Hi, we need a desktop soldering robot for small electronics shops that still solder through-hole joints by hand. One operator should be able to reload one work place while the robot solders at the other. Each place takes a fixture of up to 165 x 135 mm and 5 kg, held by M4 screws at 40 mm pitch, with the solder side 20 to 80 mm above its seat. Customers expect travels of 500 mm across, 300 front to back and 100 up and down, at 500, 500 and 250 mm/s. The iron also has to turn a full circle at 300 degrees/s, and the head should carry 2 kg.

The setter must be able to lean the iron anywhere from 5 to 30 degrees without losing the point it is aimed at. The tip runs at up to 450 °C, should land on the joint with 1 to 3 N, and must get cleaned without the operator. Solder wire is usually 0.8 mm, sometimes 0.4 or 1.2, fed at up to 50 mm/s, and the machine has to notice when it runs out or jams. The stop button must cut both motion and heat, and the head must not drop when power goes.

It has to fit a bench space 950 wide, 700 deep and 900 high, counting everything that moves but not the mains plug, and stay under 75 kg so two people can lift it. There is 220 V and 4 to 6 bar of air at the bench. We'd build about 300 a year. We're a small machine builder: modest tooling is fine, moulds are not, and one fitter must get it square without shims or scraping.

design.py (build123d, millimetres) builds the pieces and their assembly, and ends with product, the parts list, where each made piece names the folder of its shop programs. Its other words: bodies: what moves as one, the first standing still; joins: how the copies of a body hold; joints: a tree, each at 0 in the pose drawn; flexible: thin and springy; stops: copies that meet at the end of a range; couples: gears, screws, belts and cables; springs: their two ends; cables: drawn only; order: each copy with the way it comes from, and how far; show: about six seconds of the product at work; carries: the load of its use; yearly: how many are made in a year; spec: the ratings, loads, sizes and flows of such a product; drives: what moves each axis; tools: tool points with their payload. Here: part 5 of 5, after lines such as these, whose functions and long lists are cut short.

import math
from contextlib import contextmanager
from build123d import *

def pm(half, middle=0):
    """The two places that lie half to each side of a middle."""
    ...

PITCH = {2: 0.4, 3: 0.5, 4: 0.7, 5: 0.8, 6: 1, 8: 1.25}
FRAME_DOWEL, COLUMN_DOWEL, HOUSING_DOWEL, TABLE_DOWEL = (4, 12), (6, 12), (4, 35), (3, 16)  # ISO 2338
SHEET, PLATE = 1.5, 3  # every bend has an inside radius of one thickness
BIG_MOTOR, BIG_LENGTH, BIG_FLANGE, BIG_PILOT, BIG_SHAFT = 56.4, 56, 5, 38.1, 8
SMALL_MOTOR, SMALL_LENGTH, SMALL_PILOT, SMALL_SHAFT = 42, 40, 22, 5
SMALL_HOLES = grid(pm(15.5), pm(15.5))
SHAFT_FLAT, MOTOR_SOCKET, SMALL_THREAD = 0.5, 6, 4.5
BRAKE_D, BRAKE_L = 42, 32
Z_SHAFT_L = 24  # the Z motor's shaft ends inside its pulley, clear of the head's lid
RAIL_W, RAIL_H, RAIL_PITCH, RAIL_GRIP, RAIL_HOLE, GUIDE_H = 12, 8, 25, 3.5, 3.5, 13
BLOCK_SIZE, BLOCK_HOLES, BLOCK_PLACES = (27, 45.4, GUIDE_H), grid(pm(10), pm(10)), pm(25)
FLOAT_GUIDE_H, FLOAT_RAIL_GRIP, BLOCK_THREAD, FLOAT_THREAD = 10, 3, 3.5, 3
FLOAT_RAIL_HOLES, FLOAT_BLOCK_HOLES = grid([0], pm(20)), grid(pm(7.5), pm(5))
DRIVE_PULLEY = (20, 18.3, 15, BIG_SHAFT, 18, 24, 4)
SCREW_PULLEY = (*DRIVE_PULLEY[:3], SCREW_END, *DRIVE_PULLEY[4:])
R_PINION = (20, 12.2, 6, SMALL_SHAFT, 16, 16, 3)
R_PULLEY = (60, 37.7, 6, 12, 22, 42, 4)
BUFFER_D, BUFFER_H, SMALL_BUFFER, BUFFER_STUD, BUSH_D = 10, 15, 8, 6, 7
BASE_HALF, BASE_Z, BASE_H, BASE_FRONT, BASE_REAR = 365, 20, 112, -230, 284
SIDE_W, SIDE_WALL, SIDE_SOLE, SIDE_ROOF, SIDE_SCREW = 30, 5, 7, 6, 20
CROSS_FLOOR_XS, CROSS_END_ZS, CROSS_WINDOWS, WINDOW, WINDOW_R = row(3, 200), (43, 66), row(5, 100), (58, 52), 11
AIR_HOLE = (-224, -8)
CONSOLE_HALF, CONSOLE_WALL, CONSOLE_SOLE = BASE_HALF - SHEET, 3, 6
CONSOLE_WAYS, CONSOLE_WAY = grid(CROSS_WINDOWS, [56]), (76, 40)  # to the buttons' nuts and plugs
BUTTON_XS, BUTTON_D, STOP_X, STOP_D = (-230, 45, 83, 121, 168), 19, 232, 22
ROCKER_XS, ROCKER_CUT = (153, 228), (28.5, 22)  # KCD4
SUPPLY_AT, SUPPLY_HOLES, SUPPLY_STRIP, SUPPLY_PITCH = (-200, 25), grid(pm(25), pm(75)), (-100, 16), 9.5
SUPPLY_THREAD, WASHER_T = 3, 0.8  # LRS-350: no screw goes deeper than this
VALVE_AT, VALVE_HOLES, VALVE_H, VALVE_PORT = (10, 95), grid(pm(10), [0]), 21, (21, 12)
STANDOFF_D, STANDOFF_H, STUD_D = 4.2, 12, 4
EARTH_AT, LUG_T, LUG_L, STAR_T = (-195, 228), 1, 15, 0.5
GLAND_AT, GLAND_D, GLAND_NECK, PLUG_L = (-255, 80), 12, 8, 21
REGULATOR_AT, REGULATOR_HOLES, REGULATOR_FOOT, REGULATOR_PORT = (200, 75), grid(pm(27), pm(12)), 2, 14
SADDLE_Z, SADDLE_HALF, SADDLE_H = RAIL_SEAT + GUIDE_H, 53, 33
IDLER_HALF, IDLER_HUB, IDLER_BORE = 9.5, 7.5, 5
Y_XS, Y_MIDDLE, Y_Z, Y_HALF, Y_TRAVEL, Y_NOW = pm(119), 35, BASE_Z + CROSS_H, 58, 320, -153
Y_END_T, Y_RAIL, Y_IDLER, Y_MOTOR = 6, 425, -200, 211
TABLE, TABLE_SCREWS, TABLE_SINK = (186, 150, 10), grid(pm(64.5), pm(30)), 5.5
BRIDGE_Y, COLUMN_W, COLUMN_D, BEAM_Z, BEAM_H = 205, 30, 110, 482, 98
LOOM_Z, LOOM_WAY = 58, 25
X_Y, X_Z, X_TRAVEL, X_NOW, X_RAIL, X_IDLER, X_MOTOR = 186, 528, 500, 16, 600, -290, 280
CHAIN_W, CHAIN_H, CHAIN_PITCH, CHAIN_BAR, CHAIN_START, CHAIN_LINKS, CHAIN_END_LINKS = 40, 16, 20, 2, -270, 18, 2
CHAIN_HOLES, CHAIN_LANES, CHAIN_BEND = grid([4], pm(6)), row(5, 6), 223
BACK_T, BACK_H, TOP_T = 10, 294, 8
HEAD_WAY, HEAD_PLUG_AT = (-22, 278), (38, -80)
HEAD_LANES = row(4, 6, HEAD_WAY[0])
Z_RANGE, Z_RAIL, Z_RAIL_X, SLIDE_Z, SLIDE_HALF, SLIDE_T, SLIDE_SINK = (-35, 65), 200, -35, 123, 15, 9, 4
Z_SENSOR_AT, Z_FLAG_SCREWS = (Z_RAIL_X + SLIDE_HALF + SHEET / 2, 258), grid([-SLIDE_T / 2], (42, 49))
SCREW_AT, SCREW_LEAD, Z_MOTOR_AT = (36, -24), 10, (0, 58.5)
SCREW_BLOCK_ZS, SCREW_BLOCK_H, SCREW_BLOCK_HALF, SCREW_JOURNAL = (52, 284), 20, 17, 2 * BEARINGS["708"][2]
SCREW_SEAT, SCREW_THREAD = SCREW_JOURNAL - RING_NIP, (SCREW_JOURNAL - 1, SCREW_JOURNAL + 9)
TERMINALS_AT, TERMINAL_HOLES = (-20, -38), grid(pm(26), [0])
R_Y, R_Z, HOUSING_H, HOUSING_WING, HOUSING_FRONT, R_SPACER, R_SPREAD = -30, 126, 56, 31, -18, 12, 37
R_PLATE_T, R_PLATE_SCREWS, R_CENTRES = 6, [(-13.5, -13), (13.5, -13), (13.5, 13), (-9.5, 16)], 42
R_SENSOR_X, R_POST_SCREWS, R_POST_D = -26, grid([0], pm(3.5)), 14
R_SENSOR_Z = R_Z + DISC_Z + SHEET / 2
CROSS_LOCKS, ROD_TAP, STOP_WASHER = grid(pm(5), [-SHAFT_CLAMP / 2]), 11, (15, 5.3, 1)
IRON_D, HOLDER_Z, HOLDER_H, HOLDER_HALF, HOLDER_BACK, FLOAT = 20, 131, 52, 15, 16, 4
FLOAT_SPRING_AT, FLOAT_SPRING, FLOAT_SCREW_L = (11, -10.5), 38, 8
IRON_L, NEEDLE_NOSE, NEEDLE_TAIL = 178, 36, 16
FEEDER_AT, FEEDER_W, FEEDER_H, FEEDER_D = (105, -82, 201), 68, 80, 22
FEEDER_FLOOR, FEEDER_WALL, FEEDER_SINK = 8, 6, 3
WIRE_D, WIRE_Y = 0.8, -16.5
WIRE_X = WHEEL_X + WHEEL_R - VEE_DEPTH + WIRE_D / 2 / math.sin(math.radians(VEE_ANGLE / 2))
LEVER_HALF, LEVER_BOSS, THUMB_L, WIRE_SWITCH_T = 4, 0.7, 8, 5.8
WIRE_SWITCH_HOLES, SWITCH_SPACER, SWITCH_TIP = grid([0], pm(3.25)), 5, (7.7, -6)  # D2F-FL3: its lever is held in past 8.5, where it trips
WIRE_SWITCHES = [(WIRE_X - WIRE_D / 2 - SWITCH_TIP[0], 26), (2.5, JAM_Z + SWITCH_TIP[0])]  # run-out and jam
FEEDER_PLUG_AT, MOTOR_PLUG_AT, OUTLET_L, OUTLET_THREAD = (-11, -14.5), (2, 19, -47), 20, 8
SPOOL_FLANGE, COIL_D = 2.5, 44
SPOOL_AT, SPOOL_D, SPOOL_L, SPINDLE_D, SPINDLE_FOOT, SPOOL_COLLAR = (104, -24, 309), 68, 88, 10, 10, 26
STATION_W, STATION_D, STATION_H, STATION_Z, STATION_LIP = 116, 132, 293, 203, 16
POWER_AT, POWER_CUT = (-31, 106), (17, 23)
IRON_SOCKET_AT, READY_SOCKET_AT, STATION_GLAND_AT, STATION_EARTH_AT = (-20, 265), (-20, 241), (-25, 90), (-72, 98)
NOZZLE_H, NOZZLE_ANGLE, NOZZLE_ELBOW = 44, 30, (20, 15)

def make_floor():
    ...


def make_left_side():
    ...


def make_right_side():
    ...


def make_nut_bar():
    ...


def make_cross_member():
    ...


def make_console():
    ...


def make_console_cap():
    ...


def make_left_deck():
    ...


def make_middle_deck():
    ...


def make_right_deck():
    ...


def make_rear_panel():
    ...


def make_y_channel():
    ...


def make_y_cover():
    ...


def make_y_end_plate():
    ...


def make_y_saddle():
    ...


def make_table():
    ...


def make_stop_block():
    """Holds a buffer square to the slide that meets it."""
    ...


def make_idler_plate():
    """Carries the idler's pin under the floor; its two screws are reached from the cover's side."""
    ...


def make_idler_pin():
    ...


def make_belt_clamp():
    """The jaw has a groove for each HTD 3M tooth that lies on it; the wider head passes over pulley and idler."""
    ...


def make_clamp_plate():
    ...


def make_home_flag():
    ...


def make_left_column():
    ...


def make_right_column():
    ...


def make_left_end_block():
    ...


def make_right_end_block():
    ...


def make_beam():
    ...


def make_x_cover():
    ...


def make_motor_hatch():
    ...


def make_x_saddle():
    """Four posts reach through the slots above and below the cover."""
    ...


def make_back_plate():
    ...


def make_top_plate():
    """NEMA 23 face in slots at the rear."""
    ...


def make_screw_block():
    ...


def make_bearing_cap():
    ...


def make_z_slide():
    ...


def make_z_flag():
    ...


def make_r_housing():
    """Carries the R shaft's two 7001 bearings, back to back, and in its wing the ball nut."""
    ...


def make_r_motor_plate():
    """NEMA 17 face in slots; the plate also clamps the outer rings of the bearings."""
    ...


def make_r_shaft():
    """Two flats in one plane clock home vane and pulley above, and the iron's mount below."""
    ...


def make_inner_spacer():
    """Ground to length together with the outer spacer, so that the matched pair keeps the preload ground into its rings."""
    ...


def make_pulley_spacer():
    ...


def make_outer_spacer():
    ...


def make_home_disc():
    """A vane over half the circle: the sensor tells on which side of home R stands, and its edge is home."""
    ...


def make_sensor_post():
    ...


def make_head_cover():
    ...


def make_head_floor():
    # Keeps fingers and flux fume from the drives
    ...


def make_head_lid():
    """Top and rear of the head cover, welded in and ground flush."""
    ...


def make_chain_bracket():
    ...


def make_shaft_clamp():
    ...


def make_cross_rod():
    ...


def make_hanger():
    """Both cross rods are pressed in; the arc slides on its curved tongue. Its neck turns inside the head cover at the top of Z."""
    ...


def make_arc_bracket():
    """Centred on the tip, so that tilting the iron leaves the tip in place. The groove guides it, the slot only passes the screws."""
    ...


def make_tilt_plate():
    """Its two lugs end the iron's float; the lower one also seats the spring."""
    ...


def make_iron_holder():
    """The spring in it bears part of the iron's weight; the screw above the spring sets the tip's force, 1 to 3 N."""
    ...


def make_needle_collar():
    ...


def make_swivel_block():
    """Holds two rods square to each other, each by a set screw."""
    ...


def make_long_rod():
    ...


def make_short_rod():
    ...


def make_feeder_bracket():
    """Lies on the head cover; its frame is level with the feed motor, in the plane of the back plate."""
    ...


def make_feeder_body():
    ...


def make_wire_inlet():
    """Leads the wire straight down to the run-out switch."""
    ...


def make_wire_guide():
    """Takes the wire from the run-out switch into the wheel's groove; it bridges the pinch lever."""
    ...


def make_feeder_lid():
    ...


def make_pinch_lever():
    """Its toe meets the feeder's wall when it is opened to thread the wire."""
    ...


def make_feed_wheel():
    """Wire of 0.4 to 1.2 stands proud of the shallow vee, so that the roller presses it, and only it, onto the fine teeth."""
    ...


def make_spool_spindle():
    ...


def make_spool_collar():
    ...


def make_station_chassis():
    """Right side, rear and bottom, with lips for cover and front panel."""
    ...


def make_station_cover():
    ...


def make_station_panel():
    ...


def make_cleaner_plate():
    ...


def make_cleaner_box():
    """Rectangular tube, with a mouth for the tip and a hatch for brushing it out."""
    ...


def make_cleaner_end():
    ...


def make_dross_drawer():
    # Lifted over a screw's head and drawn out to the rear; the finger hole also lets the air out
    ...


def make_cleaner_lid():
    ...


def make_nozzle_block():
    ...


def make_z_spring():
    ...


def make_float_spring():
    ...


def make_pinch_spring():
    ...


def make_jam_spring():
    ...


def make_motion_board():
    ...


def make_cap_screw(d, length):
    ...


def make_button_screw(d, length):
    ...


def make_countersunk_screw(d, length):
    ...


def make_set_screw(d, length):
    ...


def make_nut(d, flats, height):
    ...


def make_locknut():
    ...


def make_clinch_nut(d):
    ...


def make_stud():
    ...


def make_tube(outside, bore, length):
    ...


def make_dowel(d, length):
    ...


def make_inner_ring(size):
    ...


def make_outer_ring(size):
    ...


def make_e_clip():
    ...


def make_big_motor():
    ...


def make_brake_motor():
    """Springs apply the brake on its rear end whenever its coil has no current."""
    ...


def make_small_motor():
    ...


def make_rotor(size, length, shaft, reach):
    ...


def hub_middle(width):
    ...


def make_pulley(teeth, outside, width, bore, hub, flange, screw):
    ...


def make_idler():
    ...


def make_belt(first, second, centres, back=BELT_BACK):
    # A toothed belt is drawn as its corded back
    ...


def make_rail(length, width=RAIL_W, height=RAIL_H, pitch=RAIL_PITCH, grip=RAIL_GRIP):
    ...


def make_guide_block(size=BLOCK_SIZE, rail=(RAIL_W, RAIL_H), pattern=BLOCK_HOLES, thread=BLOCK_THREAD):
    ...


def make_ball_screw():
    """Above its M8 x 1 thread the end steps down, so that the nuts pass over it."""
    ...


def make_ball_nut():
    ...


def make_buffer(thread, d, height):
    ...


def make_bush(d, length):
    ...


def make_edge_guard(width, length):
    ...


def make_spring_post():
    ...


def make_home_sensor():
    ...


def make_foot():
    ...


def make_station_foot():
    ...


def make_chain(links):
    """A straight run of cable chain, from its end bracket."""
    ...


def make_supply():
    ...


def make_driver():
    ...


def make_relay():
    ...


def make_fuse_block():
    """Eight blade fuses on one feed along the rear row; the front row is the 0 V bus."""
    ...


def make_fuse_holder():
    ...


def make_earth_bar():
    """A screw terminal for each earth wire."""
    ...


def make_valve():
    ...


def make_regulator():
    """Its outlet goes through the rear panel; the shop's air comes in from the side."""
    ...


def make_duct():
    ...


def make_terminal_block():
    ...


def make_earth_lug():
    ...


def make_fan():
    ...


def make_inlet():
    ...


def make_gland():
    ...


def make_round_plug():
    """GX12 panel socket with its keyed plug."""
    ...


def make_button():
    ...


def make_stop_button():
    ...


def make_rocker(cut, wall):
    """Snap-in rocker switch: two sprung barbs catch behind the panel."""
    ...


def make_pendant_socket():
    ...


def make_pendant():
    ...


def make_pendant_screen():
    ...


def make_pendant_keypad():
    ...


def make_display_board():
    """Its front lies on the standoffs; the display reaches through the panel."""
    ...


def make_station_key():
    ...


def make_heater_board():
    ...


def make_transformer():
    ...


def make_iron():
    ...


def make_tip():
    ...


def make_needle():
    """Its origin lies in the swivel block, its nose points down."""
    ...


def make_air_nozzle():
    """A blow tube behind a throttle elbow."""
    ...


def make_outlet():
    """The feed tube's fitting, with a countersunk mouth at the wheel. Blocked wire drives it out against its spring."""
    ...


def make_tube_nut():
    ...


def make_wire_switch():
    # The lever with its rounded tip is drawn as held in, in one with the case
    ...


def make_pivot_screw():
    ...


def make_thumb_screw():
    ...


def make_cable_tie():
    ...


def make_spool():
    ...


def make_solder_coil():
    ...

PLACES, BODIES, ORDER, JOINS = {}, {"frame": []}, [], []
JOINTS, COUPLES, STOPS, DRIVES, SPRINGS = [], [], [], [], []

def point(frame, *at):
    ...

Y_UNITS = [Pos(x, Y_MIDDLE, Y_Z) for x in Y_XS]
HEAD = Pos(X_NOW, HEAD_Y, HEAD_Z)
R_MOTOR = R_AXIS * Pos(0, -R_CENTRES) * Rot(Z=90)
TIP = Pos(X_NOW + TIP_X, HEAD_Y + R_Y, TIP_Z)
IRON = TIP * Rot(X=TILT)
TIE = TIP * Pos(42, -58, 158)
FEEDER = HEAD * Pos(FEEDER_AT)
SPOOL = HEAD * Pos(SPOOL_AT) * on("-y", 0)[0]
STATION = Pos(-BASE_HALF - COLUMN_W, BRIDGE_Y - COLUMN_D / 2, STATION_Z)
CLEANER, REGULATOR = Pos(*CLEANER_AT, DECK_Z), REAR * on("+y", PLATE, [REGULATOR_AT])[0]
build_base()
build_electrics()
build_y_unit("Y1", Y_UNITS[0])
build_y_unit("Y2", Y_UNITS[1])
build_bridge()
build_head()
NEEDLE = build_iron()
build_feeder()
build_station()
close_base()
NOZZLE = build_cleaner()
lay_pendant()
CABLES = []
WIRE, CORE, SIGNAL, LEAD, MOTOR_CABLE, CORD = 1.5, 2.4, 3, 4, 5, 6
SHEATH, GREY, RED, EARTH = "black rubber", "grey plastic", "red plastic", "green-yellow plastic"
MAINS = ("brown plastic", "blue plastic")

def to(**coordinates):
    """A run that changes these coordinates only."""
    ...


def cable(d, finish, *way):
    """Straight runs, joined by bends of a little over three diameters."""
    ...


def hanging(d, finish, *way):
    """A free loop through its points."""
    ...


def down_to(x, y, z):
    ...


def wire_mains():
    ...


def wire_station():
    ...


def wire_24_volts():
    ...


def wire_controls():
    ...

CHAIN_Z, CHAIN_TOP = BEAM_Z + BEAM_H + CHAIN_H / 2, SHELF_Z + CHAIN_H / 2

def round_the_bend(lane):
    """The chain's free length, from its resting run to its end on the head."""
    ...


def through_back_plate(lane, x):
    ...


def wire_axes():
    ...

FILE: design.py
def wire_head():
    (front, rear), z = pm(7, TERMINALS_AT[1]), HEAD_WAY[1]
    reach, level = SMALL_MOTOR / 2 + MOTOR_SOCKET, MOTOR_SOCKET - SMALL_LENGTH
    # Both leads to the Z slide hang in a loop that takes up its stroke
    cable(SIGNAL, SHEATH, "head", HEAD, (-30, front, z), to(y=-92), to(z=71), "Z slide", R_MOTOR, to(x=0, y=reach + 20), to(z=level), to(y=reach))
    cable(CORE, GREY, "head", HEAD, (-40, front, z), to(y=-55), to(z=100), "Z slide", to(x=R_SENSOR_X + 1.5), to(z=R_SENSOR_Z), to(y=R_Y - 3))
    cable(CORE, GREY, "head", HEAD, (Z_SENSOR_AT[0], -1.5, Z_SENSOR_AT[1] + 3), to(z=z - 4.5), to(y=rear))
    outside = FEEDER_PLUG_AT[0], FEEDER_PLUG_AT[1], -FEEDER_H / 2 - PLUG_L
    cable(SIGNAL, GREY, "head", FEEDER, outside, to(z=outside[2] - 11), HEAD, to(x=64, y=-70), to(y=32), to(z=228), to(x=15),
          to(x=HEAD_LANES[1], y=2 * BACK_T), to(z=z), to(y=rear))
    brake = (Z_MOTOR_AT[0], Z_MOTOR_AT[1] - BRAKE_D / 2, BACK_H - BIG_LENGTH - BRAKE_L / 2)
    cable(SIGNAL, RED, "head", HEAD, brake, to(y=2 * BACK_T), to(z=z - 20), to(x=-16, z=z + 6), to(y=rear))
    for (x, level), edge, lane in zip(WIRE_SWITCHES, (1.5, 6.4), pm(-2, FEEDER_PLUG_AT[0])):
        for y in pm(0.8, -FEEDER_FLOOR - SWITCH_SPACER - WIRE_SWITCH_T / 2):
            cable(WIRE, GREY, "head", FEEDER, (x - edge, y, level), to(x=lane), to(z=GLAND_NECK - FEEDER_H / 2))


def supply_iron():
    x, z = IRON_SOCKET_AT
    up_behind = STATION, (x, STATION_D + PLUG_L, z), to(y=STATION_D + PLUG_L + 20), Pos(), (-367, 322, 500), (-373, 296, 565), (-377, 262, CHAIN_Z)
    # Heater lead and feed tube hang in free loops that take up Z and R; the loops are listed with the iron
    socket = SCREW_BLOCK_ZS[0] - SCREW_BLOCK_H - SHEET
    through_head = *through_back_plate(CHAIN_LANES[4], HEAD_LANES[0]), to(y=-12), to(x=-25, y=-30, z=264), *down_to(*HEAD_PLUG_AT, socket + GLAND_NECK)
    loop = "iron", TIP, (66, -30, 190), (56, -8, 116), TIE, (-1.5, 0, -36), to(z=33), IRON, (2, -32, IRON_L + 18), (0, 0, IRON_L + 17), to(z=IRON_L)
    cable(MOTOR_CABLE, SHEATH, *up_behind, to(x=-360, y=BRIDGE_Y + CHAIN_LANES[4]), *round_the_bend(CHAIN_LANES[4]), *through_head)
    cable(MOTOR_CABLE, SHEATH, "head", HEAD, (*HEAD_PLUG_AT, socket - PLUG_L), to(z=-5), *loop)
    outlet = -FEEDER_H / 2 - OUTLET_L
    cable(WIRE_D, "chrome", "head", SPOOL, ((COIL_D + WIRE_D) / 2, -2, SPOOL_L), FEEDER, (WIRE_X, WIRE_Y, FEEDER_H / 2 + 3), to(z=outlet))
    hanging(SIGNAL, "white plastic", "head", FEEDER, (WIRE_X, WIRE_Y, outlet), to(z=outlet - 12), HEAD, (92, -70, 100), (76, -55, 10),
            "iron", TIP, (90, -15, 150), (52, -12, 96), (38, -40, 108), TIE, (2.5, 0, -5), to(z=5), TIP, (22, -38, 186), (-28, -12, 158), (-25, 17, 98),
            NEEDLE, (0, 0, NEEDLE_TAIL + 8), to(z=NEEDLE_TAIL))
    cable(WIRE_D, "chrome", "iron", NEEDLE, (0, 0, NEEDLE_TAIL), to(z=-NEEDLE_NOSE - 8))


def pipe_air():
    (x, y), (hole_x, hole_y) = VALVE_AT, AIR_HOLE
    reach, z = VALVE_PORT
    cable(LEAD, MAINS[1], (REGULATOR_AT[0], BASE_REAR + PLATE - REGULATOR_PORT, REGULATOR_AT[1]), to(y=182), to(x=x, z=24), to(y=142), to(y=126, z=z), to(y=y + reach))
    elbow, level = NOZZLE_ELBOW
    cable(LEAD, "white plastic", (x, y - reach, z), to(y=58), to(z=80), to(x=hole_x), to(y=hole_y), to(z=BASE_H + 20), NOZZLE, (elbow + 14, 0, level), to(x=elbow))


wire_mains()
wire_station()
wire_24_volts()
wire_controls()
wire_axes()
wire_head()
supply_iron()
pipe_air()


def placed(piece, shape):
    return [place * shape for place in PLACES[piece]]


if __name__ == "__main__":
    assembly = Compound(children=[
        *placed("Floor", make_floor()),  # Floor
        *placed("Cross member", make_cross_member()),  # Cross member
        *placed("Left side", make_left_side()),  # Left side
        *placed("Right side", make_right_side()),  # Right side
        *placed("Console", make_console()),  # Console
        *placed("Console cap", make_console_cap()),  # Console cap
        *placed("Motion board", make_motion_board()),  # Motion board
        *placed("Y channel", make_y_channel()),  # Y channel
        *placed("Stop block", make_stop_block()),  # Stop block
        *placed("Idler pin", make_idler_pin()),  # Idler pin
        *placed("Idler plate", make_idler_plate()),  # Idler plate
        *placed("Belt clamp", make_belt_clamp()),  # Belt clamp
        *placed("Clamp plate", make_clamp_plate()),  # Clamp plate
        *placed("Home flag", make_home_flag()),  # Home flag
        *placed("Y saddle", make_y_saddle()),  # Y saddle
        *placed("Y end plate", make_y_end_plate()),  # Y end plate
        *placed("Y cover", make_y_cover()),  # Y cover
        *placed("Nut bar", make_nut_bar()),  # Nut bar
        *placed("Left column", make_left_column()),  # Left column
        *placed("Left end block", make_left_end_block()),  # Left end block
        *placed("Right column", make_right_column()),  # Right column
        *placed("Right end block", make_right_end_block()),  # Right end block
        *placed("Beam", make_beam()),  # Beam
        *placed("X saddle", make_x_saddle()),  # X saddle
        *placed("Motor hatch", make_motor_hatch()),  # Motor hatch
        *placed("X cover", make_x_cover()),  # X cover
        *placed("Back plate", make_back_plate()),  # Back plate
        *placed("Screw block", make_screw_block()),  # Screw block
        *placed("Chain bracket", make_chain_bracket()),  # Chain bracket
        *placed("Z slide", make_z_slide()),  # Z slide
        *placed("R housing", make_r_housing()),  # R housing
        *placed("Outer spacer", make_outer_spacer()),  # Outer spacer
        *placed("Inner spacer", make_inner_spacer()),  # Inner spacer
        *placed("Pulley spacer", make_pulley_spacer()),  # Pulley spacer
        *placed("R motor plate", make_r_motor_plate()),  # R motor plate
        *placed("R shaft", make_r_shaft()),  # R shaft
        *placed("Home disc", make_home_disc()),  # Home disc
        *placed("Z flag", make_z_flag()),  # Z flag
        *placed("Sensor post", make_sensor_post()),  # Sensor post
        *placed("Bearing cap", make_bearing_cap()),  # Bearing cap
        *placed("Top plate", make_top_plate()),  # Top plate
        *placed("Z spring", make_z_spring()),  # Z spring
        *placed("Head floor", make_head_floor()),  # Head floor
        *placed("Head cover", make_head_cover()),  # Head cover
        *placed("Head lid", make_head_lid()),  # Head lid
        *placed("Shaft clamp", make_shaft_clamp()),  # Shaft clamp
        *placed("Hanger", make_hanger()),  # Hanger
        *placed("Cross rod", make_cross_rod()),  # Cross rod
        *placed("Arc bracket", make_arc_bracket()),  # Arc bracket
        *placed("Iron holder", make_iron_holder()),  # Iron holder
        *placed("Float spring", make_float_spring()),  # Float spring
        *placed("Tilt plate", make_tilt_plate()),  # Tilt plate
        *placed("Needle collar", make_needle_collar()),  # Needle collar
        *placed("Swivel block", make_swivel_block()),  # Swivel block
        *placed("Short rod", make_short_rod()),  # Short rod
        *placed("Long rod", make_long_rod()),  # Long rod

        *placed("Feeder bracket", make_feeder_bracket()),  # Feeder bracket
        *placed("Feed wheel", make_feed_wheel()),  # Feed wheel
        *placed("Feeder body", make_feeder_body()),  # Feeder body
        *placed("Pinch lever", make_pinch_lever()),  # Pinch lever
        *placed("Pinch spring", make_pinch_spring()),  # Pinch spring
        *placed("Jam spring", make_jam_spring()),  # Jam spring
        *placed("Wire inlet", make_wire_inlet()),  # Wire inlet
        *placed("Wire guide", make_wire_guide()),  # Wire guide
        *placed("Feeder lid", make_feeder_lid()),  # Feeder lid
        *placed("Spool spindle", make_spool_spindle()),  # Spool spindle
        *placed("Spool collar", make_spool_collar()),  # Spool collar
        *placed("Station chassis", make_station_chassis()),  # Station chassis
        *placed("Station cover", make_station_cover()),  # Station cover
        *placed("Station panel", make_station_panel()),  # Station panel
        *placed("Left deck", make_left_deck()),  # Left deck
        *placed("Middle deck", make_middle_deck()),  # Middle deck
        *placed("Right deck", make_right_deck()),  # Right deck
        *placed("Rear panel", make_rear_panel()),  # Rear panel
        *placed("Table", make_table()),  # Table
        *placed("Cleaner end", make_cleaner_end()),  # Cleaner end
        *placed("Cleaner box", make_cleaner_box()),  # Cleaner box
        *placed("Cleaner plate", make_cleaner_plate()),  # Cleaner plate
        *placed("Dross drawer", make_dross_drawer()),  # Dross drawer
        *placed("Cleaner lid", make_cleaner_lid()),  # Cleaner lid
        *placed("Nozzle block", make_nozzle_block()),  # Nozzle block
        *placed("Standoff", make_tube(STANDOFF_D, 3, STANDOFF_H)),  # Standoff
        *placed("Foot", make_foot()),  # Foot
        *placed("Nut M8", make_nut(8, 13, 6.8)),  # Nut M8
        *placed("Clinch nut M5", make_clinch_nut(5)),  # Clinch nut M5
        *placed("Edge guard", make_edge_guard(*WINDOW)),  # Edge guard
        *placed("Push button", make_button()),  # Push button
        *placed("Stop button", make_stop_button()),  # Stop button
        *placed("Button nut", make_nut(BUTTON_D, 22, 3)),  # Button nut
        *placed("Stop button nut", make_nut(STOP_D, 27, 4)),  # Stop button nut
        *placed("Heater rocker", make_rocker(ROCKER_CUT, CONSOLE_WALL)),  # Heater rocker
        *placed("Mains rocker", make_rocker(ROCKER_CUT, CONSOLE_WALL)),  # Mains rocker
        *placed("Pendant socket", make_pendant_socket()),  # Pendant socket
        *placed("Console guard", make_edge_guard(*CONSOLE_WAY)),  # Console guard
        *placed("Toothed washer", make_tube(8, 4.3, STAR_T)),  # Toothed washer
        *placed("Washer M4", make_tube(9, 4.3, WASHER_T)),  # Washer M4
        *placed("Earth lug", make_earth_lug()),  # Earth lug
        *placed("Earth bar", make_earth_bar()),  # Earth bar
        *placed("Power supply", make_supply()),  # Power supply
        *placed("Stepper driver", make_driver()),  # Stepper driver
        *placed("Stop relay", make_relay()),  # Stop relay
        *placed("Fuse block", make_fuse_block()),  # Fuse block
        *placed("Fuse holder", make_fuse_holder()),  # Fuse holder
        *placed("Wiring duct", make_duct()),  # Wiring duct
        *placed("Air valve", make_valve()),  # Air valve
        *placed("Buffer", make_buffer(4, BUFFER_D, BUFFER_H)),  # Buffer
        *placed("Idler", make_idler()),  # Idler
        *placed("Idler hub", make_tube(IDLER_HUB, IDLER_BORE, 2 * IDLER_HALF)),  # Idler hub
        *placed("E-clip", make_e_clip()),  # E-clip
        *placed("Stepper 57 stator", make_big_motor()),  # Stepper 57 stator
        *placed("Stepper 57 rotor", make_rotor(BIG_MOTOR, BIG_LENGTH, BIG_SHAFT, 28)),  # Stepper 57 rotor
        *placed("Brake stepper stator", make_brake_motor()),  # Brake stepper stator
        *placed("Brake stepper rotor", make_rotor(BIG_MOTOR, BIG_LENGTH, BIG_SHAFT, Z_SHAFT_L)),  # Brake stepper rotor
        *placed("Drive pulley", make_pulley(*DRIVE_PULLEY)),  # Drive pulley
        *placed("Screw pulley", make_pulley(*SCREW_PULLEY)),  # Screw pulley
        *placed("Cable bush", make_bush(BUSH_D, 6)),  # Cable bush
        *placed("Home sensor", make_home_sensor()),  # Home sensor
        *placed("Y belt", make_belt(DRIVE_PULLEY, DRIVE_PULLEY, Y_MOTOR - Y_IDLER)),  # Y belt
        *placed("Y rail", make_rail(Y_RAIL)),  # Y rail
        *placed("Guide block", make_guide_block()),  # Guide block
        *placed("Loom bush", make_bush(LOOM_WAY, SIDE_W)),  # Loom bush
        *placed("X belt", make_belt(DRIVE_PULLEY, DRIVE_PULLEY, X_MOTOR - X_IDLER)),  # X belt
        *placed("X rail", make_rail(X_RAIL)),  # X rail
        *placed("Cable chain", make_chain(CHAIN_LINKS)),  # Cable chain
        *placed("Bearing 608 inner ring", make_inner_ring("608")),  # Bearing 608 inner ring
        *placed("Bearing 608 outer ring", make_outer_ring("608")),  # Bearing 608 outer ring
        *placed("Chain end", make_chain(CHAIN_END_LINKS)),  # Chain end
        *placed("Z rail", make_rail(Z_RAIL)),  # Z rail
        *placed("Small buffer", make_buffer(3, SMALL_BUFFER, SMALL_BUFFER)),  # Small buffer
        *placed("Bearing 7001 inner ring", make_inner_ring("7001")),  # Bearing 7001 inner ring
        *placed("Bearing 7001 outer ring", make_outer_ring("7001")),  # Bearing 7001 outer ring
        *placed("Stepper 42 stator", make_small_motor()),  # Stepper 42 stator
        *placed("Stepper 42 rotor", make_rotor(SMALL_MOTOR, SMALL_LENGTH, SMALL_SHAFT, 24)),  # Stepper 42 rotor
        *placed("R pinion", make_pulley(*R_PINION)),  # R pinion
        *placed("R pulley", make_pulley(*R_PULLEY)),  # R pulley
        *placed("Locknut M10", make_nut(10, 16, 5)),  # Locknut M10
        *placed("R belt", make_belt(R_PULLEY, R_PINION, R_CENTRES, 0.8)),  # R belt
        *placed("Ball screw", make_ball_screw()),  # Ball screw
        *placed("Ball nut", make_ball_nut()),  # Ball nut
        *placed("Bearing 708 inner ring", make_inner_ring("708")),  # Bearing 708 inner ring
        *placed("Bearing 708 outer ring", make_outer_ring("708")),  # Bearing 708 outer ring
        *placed("Locknut M8", make_nut(8, 13, 4)),  # Locknut M8
        *placed("Locknut M4", make_locknut()),  # Locknut M4
        *placed("Head terminal block", make_terminal_block()),  # Head terminal block
        *placed("Z belt", make_belt(DRIVE_PULLEY, DRIVE_PULLEY, math.dist(SCREW_AT, Z_MOTOR_AT))),  # Z belt
        *placed("Spring post", make_spring_post()),  # Spring post
        *placed("Round plug", make_round_plug()),  # Round plug
        *placed("Socket nut", make_nut(12, 15, 4)),  # Socket nut
        *placed("Stop washer", make_tube(*STOP_WASHER)),  # Stop washer
        *placed("Float rail", make_rail(HOLDER_H, 9, 6.5, 20, FLOAT_RAIL_GRIP)),  # Float rail
        *placed("Float block", make_guide_block((20, 28.9, FLOAT_GUIDE_H), (9, 6.5), FLOAT_BLOCK_HOLES, FLOAT_THREAD)),  # Float block
        *placed("Soldering iron", make_iron()),  # Soldering iron
        *placed("Tip", make_tip()),  # Tip
        *placed("Feed needle", make_needle()),  # Feed needle
        *placed("Pivot screw", make_pivot_screw()),  # Pivot screw
        *placed("Bearing 623 inner ring", make_inner_ring("623")),  # Bearing 623 inner ring
        *placed("Bearing 623 outer ring", make_outer_ring("623")),  # Bearing 623 outer ring
        *placed("Thumb screw", make_thumb_screw()),  # Thumb screw
        *placed("Wire switch", make_wire_switch()),  # Wire switch
        *placed("Switch spacer", make_tube(4, 2.2, SWITCH_SPACER)),  # Switch spacer
        *placed("Wire outlet", make_outlet()),  # Wire outlet
        *placed("Tube nut", make_tube_nut()),  # Tube nut
        *placed("Spool", make_spool()),  # Spool
        *placed("Solder coil", make_solder_coil()),  # Solder coil
        *placed("Cable tie", make_cable_tie()),  # Cable tie
        *placed("Clinch nut M3", make_clinch_nut(3)),  # Clinch nut M3
        *placed("Station foot", make_station_foot()),  # Station foot
        *placed("Cable gland", make_gland()),  # Cable gland
        *placed("Gland nut", make_nut(12, 15, 4)),  # Gland nut
        *placed("Nut M4", make_nut(4, 7, 3.2)),  # Nut M4
        *placed("Heater board", make_heater_board()),  # Heater board
        *placed("Transformer", make_transformer()),  # Transformer
        *placed("Cover stud", make_stud()),  # Cover stud
        *placed("Black screw M3x6", make_button_screw(3, 6)),  # Black screw M3x6
        *placed("Panel standoff", make_tube(STANDOFF_D, 3, STANDOFF_H)),  # Panel standoff
        *placed("Panel stud", make_stud()),  # Panel stud
        *placed("Station key", make_station_key()),  # Station key
        *placed("Display board", make_display_board()),  # Display board
        *placed("Station rocker", make_rocker(POWER_CUT, SHEET)),  # Station rocker
        *placed("Fan", make_fan()),  # Fan
        *placed("Mains inlet", make_inlet()),  # Mains inlet
        *placed("Air regulator", make_regulator()),  # Air regulator
        *placed("Dowel", make_dowel(*TABLE_DOWEL)),  # Dowel
        *placed("Frame dowel", make_dowel(*FRAME_DOWEL)),  # Frame dowel
        *placed("Column dowel", make_dowel(*COLUMN_DOWEL)),  # Column dowel
        *placed("Housing dowel", make_dowel(*HOUSING_DOWEL)),  # Housing dowel
        *placed("Air nozzle", make_air_nozzle()),  # Air nozzle
        *placed("Pendant", make_pendant()),  # Pendant
        *placed("Pendant screen", make_pendant_screen()),  # Pendant screen
        *placed("Pendant keypad", make_pendant_keypad()),  # Pendant keypad
        *placed("Button screw M3x6", make_button_screw(3, 6)),  # Button screw M3x6
        *placed("Button screw M3x8", make_button_screw(3, 8)),  # Button screw M3x8
        *placed("Button screw M3x12", make_button_screw(3, 12)),  # Button screw M3x12
        *placed("Button screw M4x8", make_button_screw(4, 8)),  # Button screw M4x8
        *placed("Button screw M4x10", make_button_screw(4, 10)),  # Button screw M4x10
        *placed("Button screw M4x12", make_button_screw(4, 12)),  # Button screw M4x12
        *placed("Button screw M4x16", make_button_screw(4, 16)),  # Button screw M4x16
        *placed("Button screw M4x40", make_button_screw(4, 40)),  # Button screw M4x40
        *placed("Button screw M5x12", make_button_screw(5, 12)),  # Button screw M5x12
        *placed("Cap screw M2x16", make_cap_screw(2, 16)),  # Cap screw M2x16
        *placed("Cap screw M3x5", make_cap_screw(3, 5)),  # Cap screw M3x5
        *placed("Cap screw M3x8", make_cap_screw(3, 8)),  # Cap screw M3x8
        *placed("Cap screw M3x10", make_cap_screw(3, 10)),  # Cap screw M3x10
        *placed("Cap screw M3x12", make_cap_screw(3, 12)),  # Cap screw M3x12
        *placed("Cap screw M3x18", make_cap_screw(3, 18)),  # Cap screw M3x18
        *placed("Cap screw M3x20", make_cap_screw(3, 20)),  # Cap screw M3x20
        *placed("Cap screw M4x8", make_cap_screw(4, 8)),  # Cap screw M4x8
        *placed("Cap screw M4x10", make_cap_screw(4, 10)),  # Cap screw M4x10
        *placed("Cap screw M4x12", make_cap_screw(4, 12)),  # Cap screw M4x12
        *placed("Cap screw M4x14", make_cap_screw(4, 14)),  # Cap screw M4x14
        *placed("Cap screw M4x16", make_cap_screw(4, 16)),  # Cap screw M4x16
        *placed("Cap screw M4x25", make_cap_screw(4, 25)),  # Cap screw M4x25
        *placed("Cap screw M4x30", make_cap_screw(4, 30)),  # Cap screw M4x30
        *placed("Cap screw M4x35", make_cap_screw(4, 35)),  # Cap screw M4x35
        *placed("Cap screw M5x10", make_cap_screw(5, 10)),  # Cap screw M5x10
        *placed("Cap screw M5x12", make_cap_screw(5, 12)),  # Cap screw M5x12
        *placed("Cap screw M5x20", make_cap_screw(5, 20)),  # Cap screw M5x20
        *placed("Cap screw M5x25", make_cap_screw(5, 25)),  # Cap screw M5x25
        *placed("Cap screw M6x60", make_cap_screw(6, 60)),  # Cap screw M6x60
        *placed("Cap screw M8x20", make_cap_screw(8, 20)),  # Cap screw M8x20
        *placed("Countersunk screw M3x6", make_countersunk_screw(3, 6)),  # Countersunk screw M3x6
        *placed("Countersunk screw M3x10", make_countersunk_screw(3, 10)),  # Countersunk screw M3x10
        *placed("Countersunk screw M4x10", make_countersunk_screw(4, 10)),  # Countersunk screw M4x10
        *placed("Set screw M3x4", make_set_screw(3, 4)),  # Set screw M3x4
        *placed("Set screw M3x5", make_set_screw(3, 5)),  # Set screw M3x5
        *placed("Set screw M4x5", make_set_screw(4, 5)),  # Set screw M4x5
        *placed("Set screw M5x10", make_set_screw(5, 10)),  # Set screw M5x10
        *placed("Set screw M6x8", make_set_screw(6, FLOAT_SCREW_L)),  # Set screw M6x8
    ])


def made(folder, material, finish):
    return {"folder": folder, "material": material, "finish": finish}


def bought(name, finish, material, grams, *threads):
    return {"bought": name, "finish": finish, "material": material, "grams": grams, "threads": list(threads)}


def male(d, start, end, pitch=None):
    return {"male": True, "d": d, "pitch": pitch or PITCH[d], "from": [0, 0, start], "to": [0, 0, end]}


def female(d, points, start, end, pitch=None):
    return [{"male": False, "d": d, "pitch": pitch or PITCH[d], "from": [*at, start], "to": [*at, end]} for at in points]


def hub_thread(sizes):
    _, _, width, bore, hub, _, d = sizes
    return {"male": False, "d": d, "pitch": PITCH[d], "from": [hub / 2, 0, hub_middle(width)], "to": [bore / 2, 0, hub_middle(width)]}


EXTRUDED = ("aluminium 6063-T6", "anodised aluminium")
MILLED = ("aluminium 6061-T6", "anodised aluminium")
BLASTED = ("aluminium 6061-T6", "grey anodised aluminium")
ZINCED = ("steel DC01", "zinc steel")
SILVER = ("steel DC01", "#d2cbcd paint")
WHITE = ("steel DC01", "#ece9ec paint")
BLACK = ("steel DC01", "#161314 paint")
BRUSHED = ("stainless steel 304", "stainless steel")
TURNED = ("stainless steel 303", "stainless steel")
SPRUNG = ("spring steel", "blackened steel")
BRIGHT = "stainless steel"
BIG_STEPPER = "stepper motor NEMA 23, 57 x 56, shaft 8 x 28, 1.2 N m, 24 V 3 A"
BRAKE_STEPPER = "stepper motor NEMA 23 with power-off brake 24 V 4 W, shaft 8 x 24, 1.2 N m, 24 V 3 A"
IDLER = "toothed idler pulley HTD 3M, 20 teeth, on two ball bearings, bore 5"
SMALL_STEPPER = "stepper motor NEMA 17, 42 x 40, 0.4 N m, 24 V 1.5 A"
GUIDE, FLOAT_GUIDE = "linear guide MGN12H", "linear guide MGN9C"
BALL_SCREW = "ball screw 1210 with flanged nut and machined ends"
SPINDLE_BEARING = "sealed angular-contact ball bearing 7001 of a matched, preloaded DB pair"
SOLDER = "spool of flux-cored solder 0.8"
STATION_DISPLAY = "display and key module of the soldering station, 5 V"
PENDANT = "teach pendant, RS422, 5 V"
TABLE_TOP = SADDLE_Z + SADDLE_H + TABLE[2]

product = {
    "name": "Desktop soldering robot with two tables",
    "yearly": 300,
    "pieces": {
        "Floor": made("floor", "mild steel S235", "zinc steel"),
        "Cross member": made("cross_member", *ZINCED),
        "Left side": made("left_side", *EXTRUDED),
        "Right side": made("right_side", *EXTRUDED),
        "Console": made("console", *EXTRUDED),
        "Console cap": made("console_cap", "aluminium 5052-H32", "anodised aluminium"),
        "Motion board": made("motion_board", "FR4", "green plastic"),
        "Y channel": made("y_channel", *EXTRUDED),
        "Stop block": made("stop_block", *MILLED),
        "Idler pin": made("idler_pin", "alloy steel 42CrMo4", "blackened steel"),
        "Idler plate": made("idler_plate", *MILLED),
        "Belt clamp": made("belt_clamp", *MILLED),
        "Clamp plate": made("clamp_plate", *ZINCED),
        "Home flag": made("home_flag", *ZINCED),
        "Y saddle": made("y_saddle", *MILLED),
        "Y end plate": made("y_end_plate", *MILLED),
        "Y cover": made("y_cover", *EXTRUDED),
        "Nut bar": made("nut_bar", "mild steel S235", "zinc steel"),
        "Left column": made("left_column", *EXTRUDED),
        "Left end block": made("left_end_block", *MILLED),
        "Right column": made("right_column", *EXTRUDED),
        "Right end block": made("right_end_block", *MILLED),
        "Beam": made("beam", *EXTRUDED),
        "X saddle": made("x_saddle", *MILLED),
        "Motor hatch": made("motor_hatch", *SILVER),
        "X cover": made("x_cover", *EXTRUDED),
        "Back plate": made("back_plate", *MILLED),
        "Screw block": made("screw_block", *MILLED),
        "Chain bracket": made("chain_bracket", *ZINCED),
        "Z slide": made("z_slide", *MILLED),
        "R housing": made("r_housing", *MILLED),
        "Outer spacer": made("outer_spacer", *TURNED),
        "Inner spacer": made("inner_spacer", *TURNED),
        "Pulley spacer": made("pulley_spacer", *TURNED),
        "R motor plate": made("r_motor_plate", *MILLED),
        "R shaft": made("r_shaft", *TURNED),
        "Home disc": made("home_disc", *ZINCED),
        "Z flag": made("z_flag", *ZINCED),
        "Sensor post": made("sensor_post", *MILLED),
        "Bearing cap": made("bearing_cap", *ZINCED),
        "Top plate": made("top_plate", *MILLED),
        "Z spring": made("z_spring", *SPRUNG),
        "Head floor": made("head_floor", *ZINCED),
        "Head cover": made("head_cover", *SILVER),
        "Head lid": made("head_lid", *SILVER),
        "Shaft clamp": made("shaft_clamp", *MILLED),
        "Hanger": made("hanger", "aluminium 7075-T6", MILLED[1]),
        "Cross rod": made("cross_rod", *TURNED),
        "Arc bracket": made("arc_bracket", "aluminium 7075-T6", MILLED[1]),
        "Iron holder": made("iron_holder", *MILLED),
        "Float spring": made("float_spring", *SPRUNG),
        "Tilt plate": made("tilt_plate", *MILLED),
        "Needle collar": made("needle_collar", *MILLED),
        "Swivel block": made("swivel_block", *MILLED),
        "Short rod": made("short_rod", *TURNED),
        "Long rod": made("long_rod", *TURNED),
        "Feeder bracket": made("feeder_bracket", "mild steel S235", SILVER[1]),
        "Feed wheel": made("feed_wheel", "steel C45", "blackened steel"),
        "Feeder body": made("feeder_body", *BLASTED),
        "Pinch lever": made("pinch_lever", *MILLED),
        "Pinch spring": made("pinch_spring", *SPRUNG),
        "Jam spring": made("jam_spring", *SPRUNG),
        "Wire inlet": made("wire_inlet", *TURNED),
        "Wire guide": made("wire_guide", *MILLED),
        "Feeder lid": made("feeder_lid", "aluminium 5052-H32", BLASTED[1]),
        "Spool spindle": made("spool_spindle", *TURNED),
        "Spool collar": made("spool_collar", *MILLED),
        "Station chassis": made("station_chassis", *WHITE),
        "Station cover": made("station_cover", *WHITE),
        "Station panel": made("station_panel", *BLACK),
        "Left deck": made("left_deck", *BRUSHED),
        "Middle deck": made("middle_deck", *BRUSHED),
        "Right deck": made("right_deck", *BRUSHED),
        "Rear panel": made("rear_panel", *SILVER),
        "Table": made("table", *BLASTED),
        "Cleaner end": made("cleaner_end", *BLACK),
        "Cleaner box": made("cleaner_box", "mild steel S235", BLACK[1]),
        "Cleaner plate": made("cleaner_plate", *MILLED),
        "Dross drawer": made("dross_drawer", *BRUSHED),
        "Cleaner lid": made("cleaner_lid", *BLACK),
        "Nozzle block": made("nozzle_block", *MILLED),
        "Standoff": {"bought": "STANDOFF M3x12"},
        "Foot": bought("rubber machine foot 40 x 16 with M8 stud", "black rubber", "rubber", 40, male(8, 0, 13)),
        "Nut M8": {"bought": "ISO4032 M8"},
        "Clinch nut M5": {"bought": "CLINCH M5"},
        "Edge guard": bought("grommet strip for 3 mm sheet", "black rubber", "rubber", 2),
        "Push button": bought("stainless push button 19 mm with plug-in lead, 24 V 2 A", "chrome", "stainless steel", 22, male(BUTTON_D, 0, -14, 1)),
        "Stop button": bought("latching emergency stop button 22 mm, two break contacts, 24 V 3 A", "#f0a018 plastic", "PA6", 40, male(STOP_D, 0, -14, 1)),
        "Button nut": bought("panel nut M19 x 1 for a push button", "chrome", "brass", 3, *female(BUTTON_D, [(0, 0)], 0, 3, 1)),
        "Stop button nut": bought("panel nut M22 x 1 for a stop button", "black plastic", "PA6", 1, *female(STOP_D, [(0, 0)], 0, 4, 1)),
        "Heater rocker": bought("snap-in rocker switch KCD4, two poles, 250 V 16 A, blue", "#2858c8 plastic", "PA6", 14),
        "Mains rocker": bought("snap-in rocker switch KCD4, two poles, 250 V 16 A", "#e88a20 plastic", "PA6", 14),
        "Pendant socket": bought("nine-pin D-sub socket for RS422", "#7a58a8 plastic", "PBT", 7),
        "Console guard": bought("grommet strip for a 3 mm wall", "black rubber", "rubber", 2),
        "Toothed washer": bought("toothed lock washer DIN 6798 A4.3", "zinc steel", "steel", 0.2),
        "Washer M4": {"bought": "ISO7089 M4"},
        "Earth lug": bought("crimp ring terminal M4 for the earth wires", "brass", "brass", 2),
        "Earth bar": bought("brass earth bar with six screw terminals", "brass", "brass", 45),
        "Power supply": bought("enclosed power supply LRS-350-24, 220 V to 24 V 350 W", "aluminium", "aluminium", 760, *female(4, SUPPLY_HOLES, 0, SUPPLY_THREAD)),
        "Stepper driver": bought("stepper driver DM542, 24 V 4.2 A", "#24282c paint", "aluminium", 280),
        "Stop relay": bought("flange power relay, coil 24 V, contacts 250 V 30 A", "black plastic", "PBT", 90),
        "Fuse block": bought("blade fuse block, eight ways with 0 V bus, 32 V; fuses 4 x 5 A, 2 x 3 A, 1 A", "black plastic", "PBT", 120),
        "Fuse holder": bought("blade fuse holder with a 2 A fuse, 32 V", "black plastic", "PBT", 12),
        "Wiring duct": bought("slotted wiring duct 40 x 45", "#9fb0b8 plastic", "PVC", 75),
        "Air valve": bought("solenoid air valve 2V025, 24 V 4 W, 8 bar", "aluminium", "aluminium", 130),
        "Buffer": bought("rubber buffer 10 x 15 with M4 stud", "black rubber", "rubber", 3, male(4, 0, -BUFFER_STUD)),
        "Idler": bought(IDLER, "aluminium", "aluminium", 12),
        "Idler hub": bought(IDLER, "steel", "steel", 3),
        "E-clip": {"bought": "DIN6799 4"},
        "Stepper 57 stator": bought(BIG_STEPPER, "#202124 paint", "steel", 520),
        "Stepper 57 rotor": bought(BIG_STEPPER, "steel", "steel", 200),
        "Brake stepper stator": bought(BRAKE_STEPPER, "#202124 paint", "steel", 780),
        "Brake stepper rotor": bought(BRAKE_STEPPER, "steel", "steel", 220),
        "Drive pulley": bought("timing pulley HTD 3M, 20 teeth, bore 8", "aluminium", "aluminium", 14, hub_thread(DRIVE_PULLEY)),
        "Screw pulley": bought("timing pulley HTD 3M, 20 teeth, bore 6.35", "aluminium", "aluminium", 15, hub_thread(SCREW_PULLEY)),
        "Cable bush": bought("push-in grommet for a 7 mm hole", "#d8d8d8 rubber", "rubber", 0.3),
        "Home sensor": bought("slotted photo sensor, NPN, 24 V 15 mA", "black plastic", "PC", 2),
        "Y belt": bought("timing belt HTD 882-3M-15", "black rubber", "rubber", 36),
        "Y rail": bought(GUIDE, "steel", "steel", 260),
        "Guide block": bought(GUIDE, "steel", "steel", 54, *female(3, BLOCK_HOLES, GUIDE_H, GUIDE_H - BLOCK_THREAD)),
        "Loom bush": bought("sleeved grommet for a 25 mm hole", "black rubber", "rubber", 5),
        "X belt": bought("timing belt HTD 1200-3M-15", "black rubber", "rubber", 45),
        "X rail": bought(GUIDE, "steel", "steel", 390),
        "Cable chain": bought("cable chain 12 x 34, R48, 38 links with the fixed end", "black plastic", "PA6", 190),
        "Bearing 608 inner ring": {"bought": "BEARING 608"},
        "Bearing 608 outer ring": {"bought": "BEARING 608"},
        "Chain end": bought("cable chain 12 x 34, R48, two links with the moving end", "black plastic", "PA6", 10),
        "Z rail": bought(GUIDE, "steel", "steel", 130),
        "Small buffer": bought("rubber buffer 8 x 8 with M3 stud", "black rubber", "rubber", 1, male(3, 0, -BUFFER_STUD)),
        "Bearing 7001 inner ring": bought(SPINDLE_BEARING, "steel", "steel", 7),
        "Bearing 7001 outer ring": bought(SPINDLE_BEARING, "steel", "steel", 14),
        "Stepper 42 stator": bought(SMALL_STEPPER, "#202124 paint", "steel", 210, *female(3, SMALL_HOLES, 0, -SMALL_THREAD)),
        "Stepper 42 rotor": bought(SMALL_STEPPER, "steel", "steel", 75),
        "R pinion": bought("timing pulley GT2, 20 teeth, bore 5", "aluminium", "aluminium", 6, hub_thread(R_PINION)),
        "R pulley": bought("timing pulley GT2, 60 teeth, bore 12", "aluminium", "aluminium", 30, hub_thread(R_PULLEY)),
        "Locknut M10": {"bought": "ISO4035 M10x1"},
        "R belt": bought("timing belt GT2 168 x 6", "black rubber", "rubber", 2),
        "Ball screw": bought(BALL_SCREW, "steel", "steel", 220, male(8, *SCREW_THREAD, 1)),
        "Ball nut": bought(BALL_SCREW, "steel", "steel", 130),
        "Bearing 708 inner ring": bought("angular-contact ball bearing 708", "steel", "steel", 3),
        "Bearing 708 outer ring": bought("angular-contact ball bearing 708", "steel", "steel", 9),
        "Locknut M8": {"bought": "ISO4035 M8x1"},
        "Locknut M4": {"bought": "ISO10511 M4"},
        "Head terminal block": bought("plug-in terminal block, 24 poles, 160 V 8 A", "green plastic", "PA6", 25),
        "Z belt": bought("timing belt HTD 240-3M-15", "black rubber", "rubber", 9),
        "Spring post": bought("post for tension springs M4", "steel", "steel", 3, male(4, 0, -6)),
        "Round plug": bought("six-pin connector GX12, 125 V 5 A", "chrome", "zinc", 14, male(GLAND_D, 0, -GLAND_NECK, 1)),
        "Socket nut": bought("panel nut M12 x 1 for a GX12 connector", "chrome", "brass", 3, *female(GLAND_D, [(0, 0)], 0, 4, 1)),
        "Stop washer": bought("large plain washer 5.3 x 15 x 1", BRIGHT, "stainless steel", 1.2),
        "Float rail": bought(FLOAT_GUIDE, "steel", "steel", 20),
        "Float block": bought(FLOAT_GUIDE, "steel", "steel", 16, *female(3, FLOAT_BLOCK_HOLES, FLOAT_GUIDE_H, FLOAT_GUIDE_H - FLOAT_THREAD)),
        "Soldering iron": bought("high-frequency soldering iron 36 V 150 W with thermocouple", "stainless steel", "stainless steel", 150, *female(6, [(0, 0)], 24, 36)),
        "Tip": bought("soldering tip, iron-plated copper", "blackened steel", "copper", 10, male(6, 24, 34)),
        "Feed needle": bought("solder feed needle 1.2 with tube fitting", "stainless steel", "stainless steel", 7),
        "Pivot screw": bought("shoulder screw 4 x 6, M3", "steel", "steel", 2, male(3, 0, -6)),
        "Bearing 623 inner ring": {"bought": "BEARING 623"},
        "Bearing 623 outer ring": {"bought": "BEARING 623"},
        "Thumb screw": bought("knurled thumb screw M5 x 8", "stainless steel", "stainless steel", 5, male(5, 0, -THUMB_L)),
        "Wire switch": bought("microswitch D2F-01FL3 with simulated roller lever, 0.39 N, 30 V 0.1 A", "black plastic", "PBT", 1),
        "Switch spacer": bought("round spacer 4 x 2.2 x 5", "brass", "brass", 0.4),
        "Wire outlet": bought("flanged end fitting M4 of a solder feed tube", "chrome", "brass", 4, male(4, 0, OUTLET_THREAD)),
        "Tube nut": bought("union nut M4 for a 3 mm solder feed tube", "chrome", "brass", 11, *female(4, [(0, 0)], 0, OUTLET_THREAD)),
        "Spool": bought(SOLDER, "#39b4b8 plastic", "PS", 30),
        "Solder coil": bought(SOLDER, "chrome", "tin", 480),
        "Cable tie": {**bought("cable tie 100 x 4", "black plastic", "PA6", 0.3), "flexible": True},
        "Clinch nut M3": {"bought": "CLINCH M3"},
        "Station foot": {"bought": "FOOT 14x8"},
        "Cable gland": {"bought": "GLAND M12"},
        "Gland nut": bought("lock nut M12 x 1.5 for a cable gland", "chrome", "brass", 3, *female(GLAND_D, [(0, 0)], 0, 4, 1.5)),
        "Nut M4": {"bought": "ISO4032 M4"},
        "Heater board": bought("high-frequency inverter board of the soldering station, 36 V, with thermostat, thermal fuse and ready contact", "green plastic", "FR4", 220),
        "Transformer": bought("transformer EI86, 220 V to 36 V 160 VA, with thermal fuse", "blackened steel", "steel", 2100),
        "Cover stud": {"bought": "STUD M4x8", "finish": WHITE[1]},
        "Black screw M3x6": {"bought": "ISO7380 M3x6", "finish": "blackened steel"},
        "Panel standoff": {"bought": "STANDOFF M3x12", "finish": BLACK[1]},
        "Panel stud": {"bought": "STUD M4x8", "finish": BLACK[1]},
        "Station key": bought(STATION_DISPLAY, "#58d828 plastic", "ABS", 1),
        "Display board": bought(STATION_DISPLAY, "#4a4468 plastic", "FR4", 70),
        "Station rocker": bought("snap-in rocker switch for a 17 x 23 cut-out, two poles, 250 V 6 A", "#e88a20 plastic", "PA6", 9),
        "Fan": bought("fan 60 x 15, 24 V 2 W", "black plastic", "PBT", 35),
        "Mains inlet": bought("mains inlet IEC C14 with fuse, 250 V 6 A", "black plastic", "PA6", 20),
        "Air regulator": bought("air filter-regulator, 0.4 to 0.6 MPa", "aluminium", "aluminium", 220),
        "Dowel": {"bought": "ISO2338 3x16"},
        "Frame dowel": {"bought": "ISO2338 4x12"},
        "Column dowel": {"bought": "ISO2338 6x12"},
        "Housing dowel": {"bought": "ISO2338 4x35"},
        "Air nozzle": bought("blow nozzle with throttle elbow for 4 mm tube", "chrome", "brass", 22),
        "Pendant": bought(PENDANT, "#8f7896 plastic", "ABS", 300),
        "Pendant screen": bought(PENDANT, "#6c6470 plastic", "PC", 20),
        "Pendant keypad": bought(PENDANT, "#b590e0 plastic", "PET", 15),
        "Button screw M3x6": {"bought": "ISO7380 M3x6", "finish": BRIGHT},
        "Button screw M3x8": {"bought": "ISO7380 M3x8", "finish": BRIGHT},
        "Button screw M3x12": {"bought": "ISO7380 M3x12", "finish": BRIGHT},
        "Button screw M4x8": {"bought": "ISO7380 M4x8", "finish": BRIGHT},
        "Button screw M4x10": {"bought": "ISO7380 M4x10", "finish": BRIGHT},
        "Button screw M4x12": {"bought": "ISO7380 M4x12", "finish": BRIGHT},
        "Button screw M4x16": {"bought": "ISO7380 M4x16", "finish": BRIGHT},
        "Button screw M4x40": {"bought": "ISO7380 M4x40", "finish": BRIGHT},
        "Button screw M5x12": {"bought": "ISO7380 M5x12", "finish": BRIGHT},
        "Cap screw M2x16": {"bought": "ISO4762 M2x16", "finish": BRIGHT},
        "Cap screw M3x5": {"bought": "ISO4762 M3x5", "finish": BRIGHT},
        "Cap screw M3x8": {"bought": "ISO4762 M3x8", "finish": BRIGHT},
        "Cap screw M3x10": {"bought": "ISO4762 M3x10", "finish": BRIGHT},
        "Cap screw M3x12": {"bought": "ISO4762 M3x12", "finish": BRIGHT},
        "Cap screw M3x18": {"bought": "ISO4762 M3x18", "finish": BRIGHT},
        "Cap screw M3x20": {"bought": "ISO4762 M3x20", "finish": BRIGHT},
        "Cap screw M4x8": {"bought": "ISO4762 M4x8", "finish": BRIGHT},
        "Cap screw M4x10": {"bought": "ISO4762 M4x10", "finish": BRIGHT},
        "Cap screw M4x12": {"bought": "ISO4762 M4x12", "finish": BRIGHT},
        "Cap screw M4x14": {"bought": "ISO4762 M4x14", "finish": BRIGHT},
        "Cap screw M4x16": {"bought": "ISO4762 M4x16", "finish": BRIGHT},
        "Cap screw M4x25": {"bought": "ISO4762 M4x25", "finish": BRIGHT},
        "Cap screw M4x30": {"bought": "ISO4762 M4x30", "finish": BRIGHT},
        "Cap screw M4x35": {"bought": "ISO4762 M4x35", "finish": BRIGHT},
        "Cap screw M5x10": {"bought": "ISO4762 M5x10", "finish": BRIGHT},
        "Cap screw M5x12": {"bought": "ISO4762 M5x12", "finish": BRIGHT},
        "Cap screw M5x20": {"bought": "ISO4762 M5x20", "finish": BRIGHT},
        "Cap screw M5x25": {"bought": "ISO4762 M5x25", "finish": BRIGHT},
        "Cap screw M6x60": {"bought": "ISO4762 M6x60", "finish": BRIGHT},
        "Cap screw M8x20": {"bought": "ISO4762 M8x20"},
        "Countersunk screw M3x6": {"bought": "ISO10642 M3x6"},
        "Countersunk screw M3x10": {"bought": "ISO10642 M3x10"},
        "Countersunk screw M4x10": {"bought": "ISO10642 M4x10"},
        "Set screw M3x4": {"bought": "ISO4026 M3x4", "finish": BRIGHT},
        "Set screw M3x5": {"bought": "ISO4026 M3x5", "finish": BRIGHT},
        "Set screw M4x5": {"bought": "ISO4026 M4x5", "finish": BRIGHT},
        "Set screw M5x10": bought("socket set screw M5 x 10 with brass tip", BRIGHT, "stainless steel", 1, male(5, 0, -10)),
        "Set screw M6x8": {"bought": "ISO4026 M6x8", "finish": BRIGHT},
    },
    "bodies": BODIES,
    # The threads on the moving axes also get thread locker
    "joins": JOINS,
    "joints": JOINTS,
    "stops": STOPS,
    "couples": COUPLES,
    "springs": SPRINGS,
    "drives": DRIVES,
    "tools": [
        {"on": "Tip-1", "at": point(TIP), "payload_kg": 2},
        *({"on": f"Table-{k}", "at": point(unit, 0, Y_NOW, TABLE_TOP), "payload_kg": 5} for k, unit in enumerate(Y_UNITS, 1)),
    ],
    # Mains, 220 V 6 A: fused inlet, main rocker, 24 V supply; heater rocker, second stop relay, station rocker, transformer.
    # Earth: a bar on the floor and one in the station, one wire to a terminal; console, rear panel and the station's cover and front
    # each have a lug; the heater cable earths the tip.
    # 24 V 14.6 A from the supply: by a 2 A fuse to the motion board (fused 1 A: fan, valve, stop loop, sensors, optocoupled inputs);
    # by the first stop relay to the fuse block: 5 A each for Y1, Y2, X and Z, 3 A for R and feed, 1 A for the brake and the rail's monitor.
    # 5 V 0.5 A from the board's converter: controller, driver inputs, pendant.
    # 36 V 4.4 A from the transformer: heater board, heater cable through the chain, plug under the head, iron and thermocouple.
    # Y1, Y2, X and Z motors (3 A), R and feed motors (1.5 A): drivers 1 to 6 and a four-core cable each.
    # R's cable goes by the head terminals, the feed motor's by the plug on the feeder bracket.
    # Y1, Y2 and X home sensors: a cable each to the board.
    # Z and R sensors, both wire switches and the Z brake (0.17 A, from the board's brake output): head terminals, eight-core cable.
    # Five buttons, pendant socket, valve, fan and the station's ready contact: a cable each to the board. No joint has an encoder.
    # The stop button opens both relays' coils: drivers and heater lose their supply and the brake closes; its second contact tells the board.
    # The board lets the coils pull in again only after Reset, and only if the drivers' rail did drop.
    "cables": CABLES,
    "order": ORDER,
    "show": [
        {"move": {"Z": 40, "Y1": 200, "X": -100}, "seconds": 0.9},
        {"move": {"Z": -33}, "seconds": 0.5},
        {"move": {"Feed": 120, "Spool": 40, "Pinch roller": 196}, "seconds": 0.4},
        {"move": {"Y1": 240, "Feed": 300, "Spool": 100, "Pinch roller": 490}, "seconds": 0.6, "steady": True},
        {"move": {"Z": 40}, "seconds": 0.4},
        {"move": {"X": 130, "R": 90, "Y1": 0, "Y2": 200}, "seconds": 1},
        {"move": {"Z": -33}, "seconds": 0.5},
        {"move": {"X": 80, "Feed": 510, "Spool": 170, "Pinch roller": 832}, "seconds": 0.7, "steady": True},
        {"move": {"Z": 55}, "seconds": 0.5},
        {"move": {"X": -225, "R": 0, "Y2": 0}, "seconds": 1.1},
        {"move": {"Z": -9}, "seconds": 0.5},
        {"move": {"Z": 55}, "seconds": 0.5},
        {"move": {"X": 0}, "seconds": 0.7},
        {"move": {"Z": 0}, "seconds": 0.4},
    ],
    "carries": [{"on": ["Table-1"], "newtons": 50}, {"on": ["Table-2"], "newtons": 50}],
    "spec": {
        "grams": 72000,
        "volts": 220,
        "watts": 500,
        "hot": {"Tip-1": 450, "Heater board-1": 70},
        "flows": [{"of": "air", "bar": 6, "in": point(REGULATOR, 2 * REGULATOR_PORT, 0, 22), "out": point(NOZZLE, 0, 0, -24), "bore": 1.5}],
    },
}
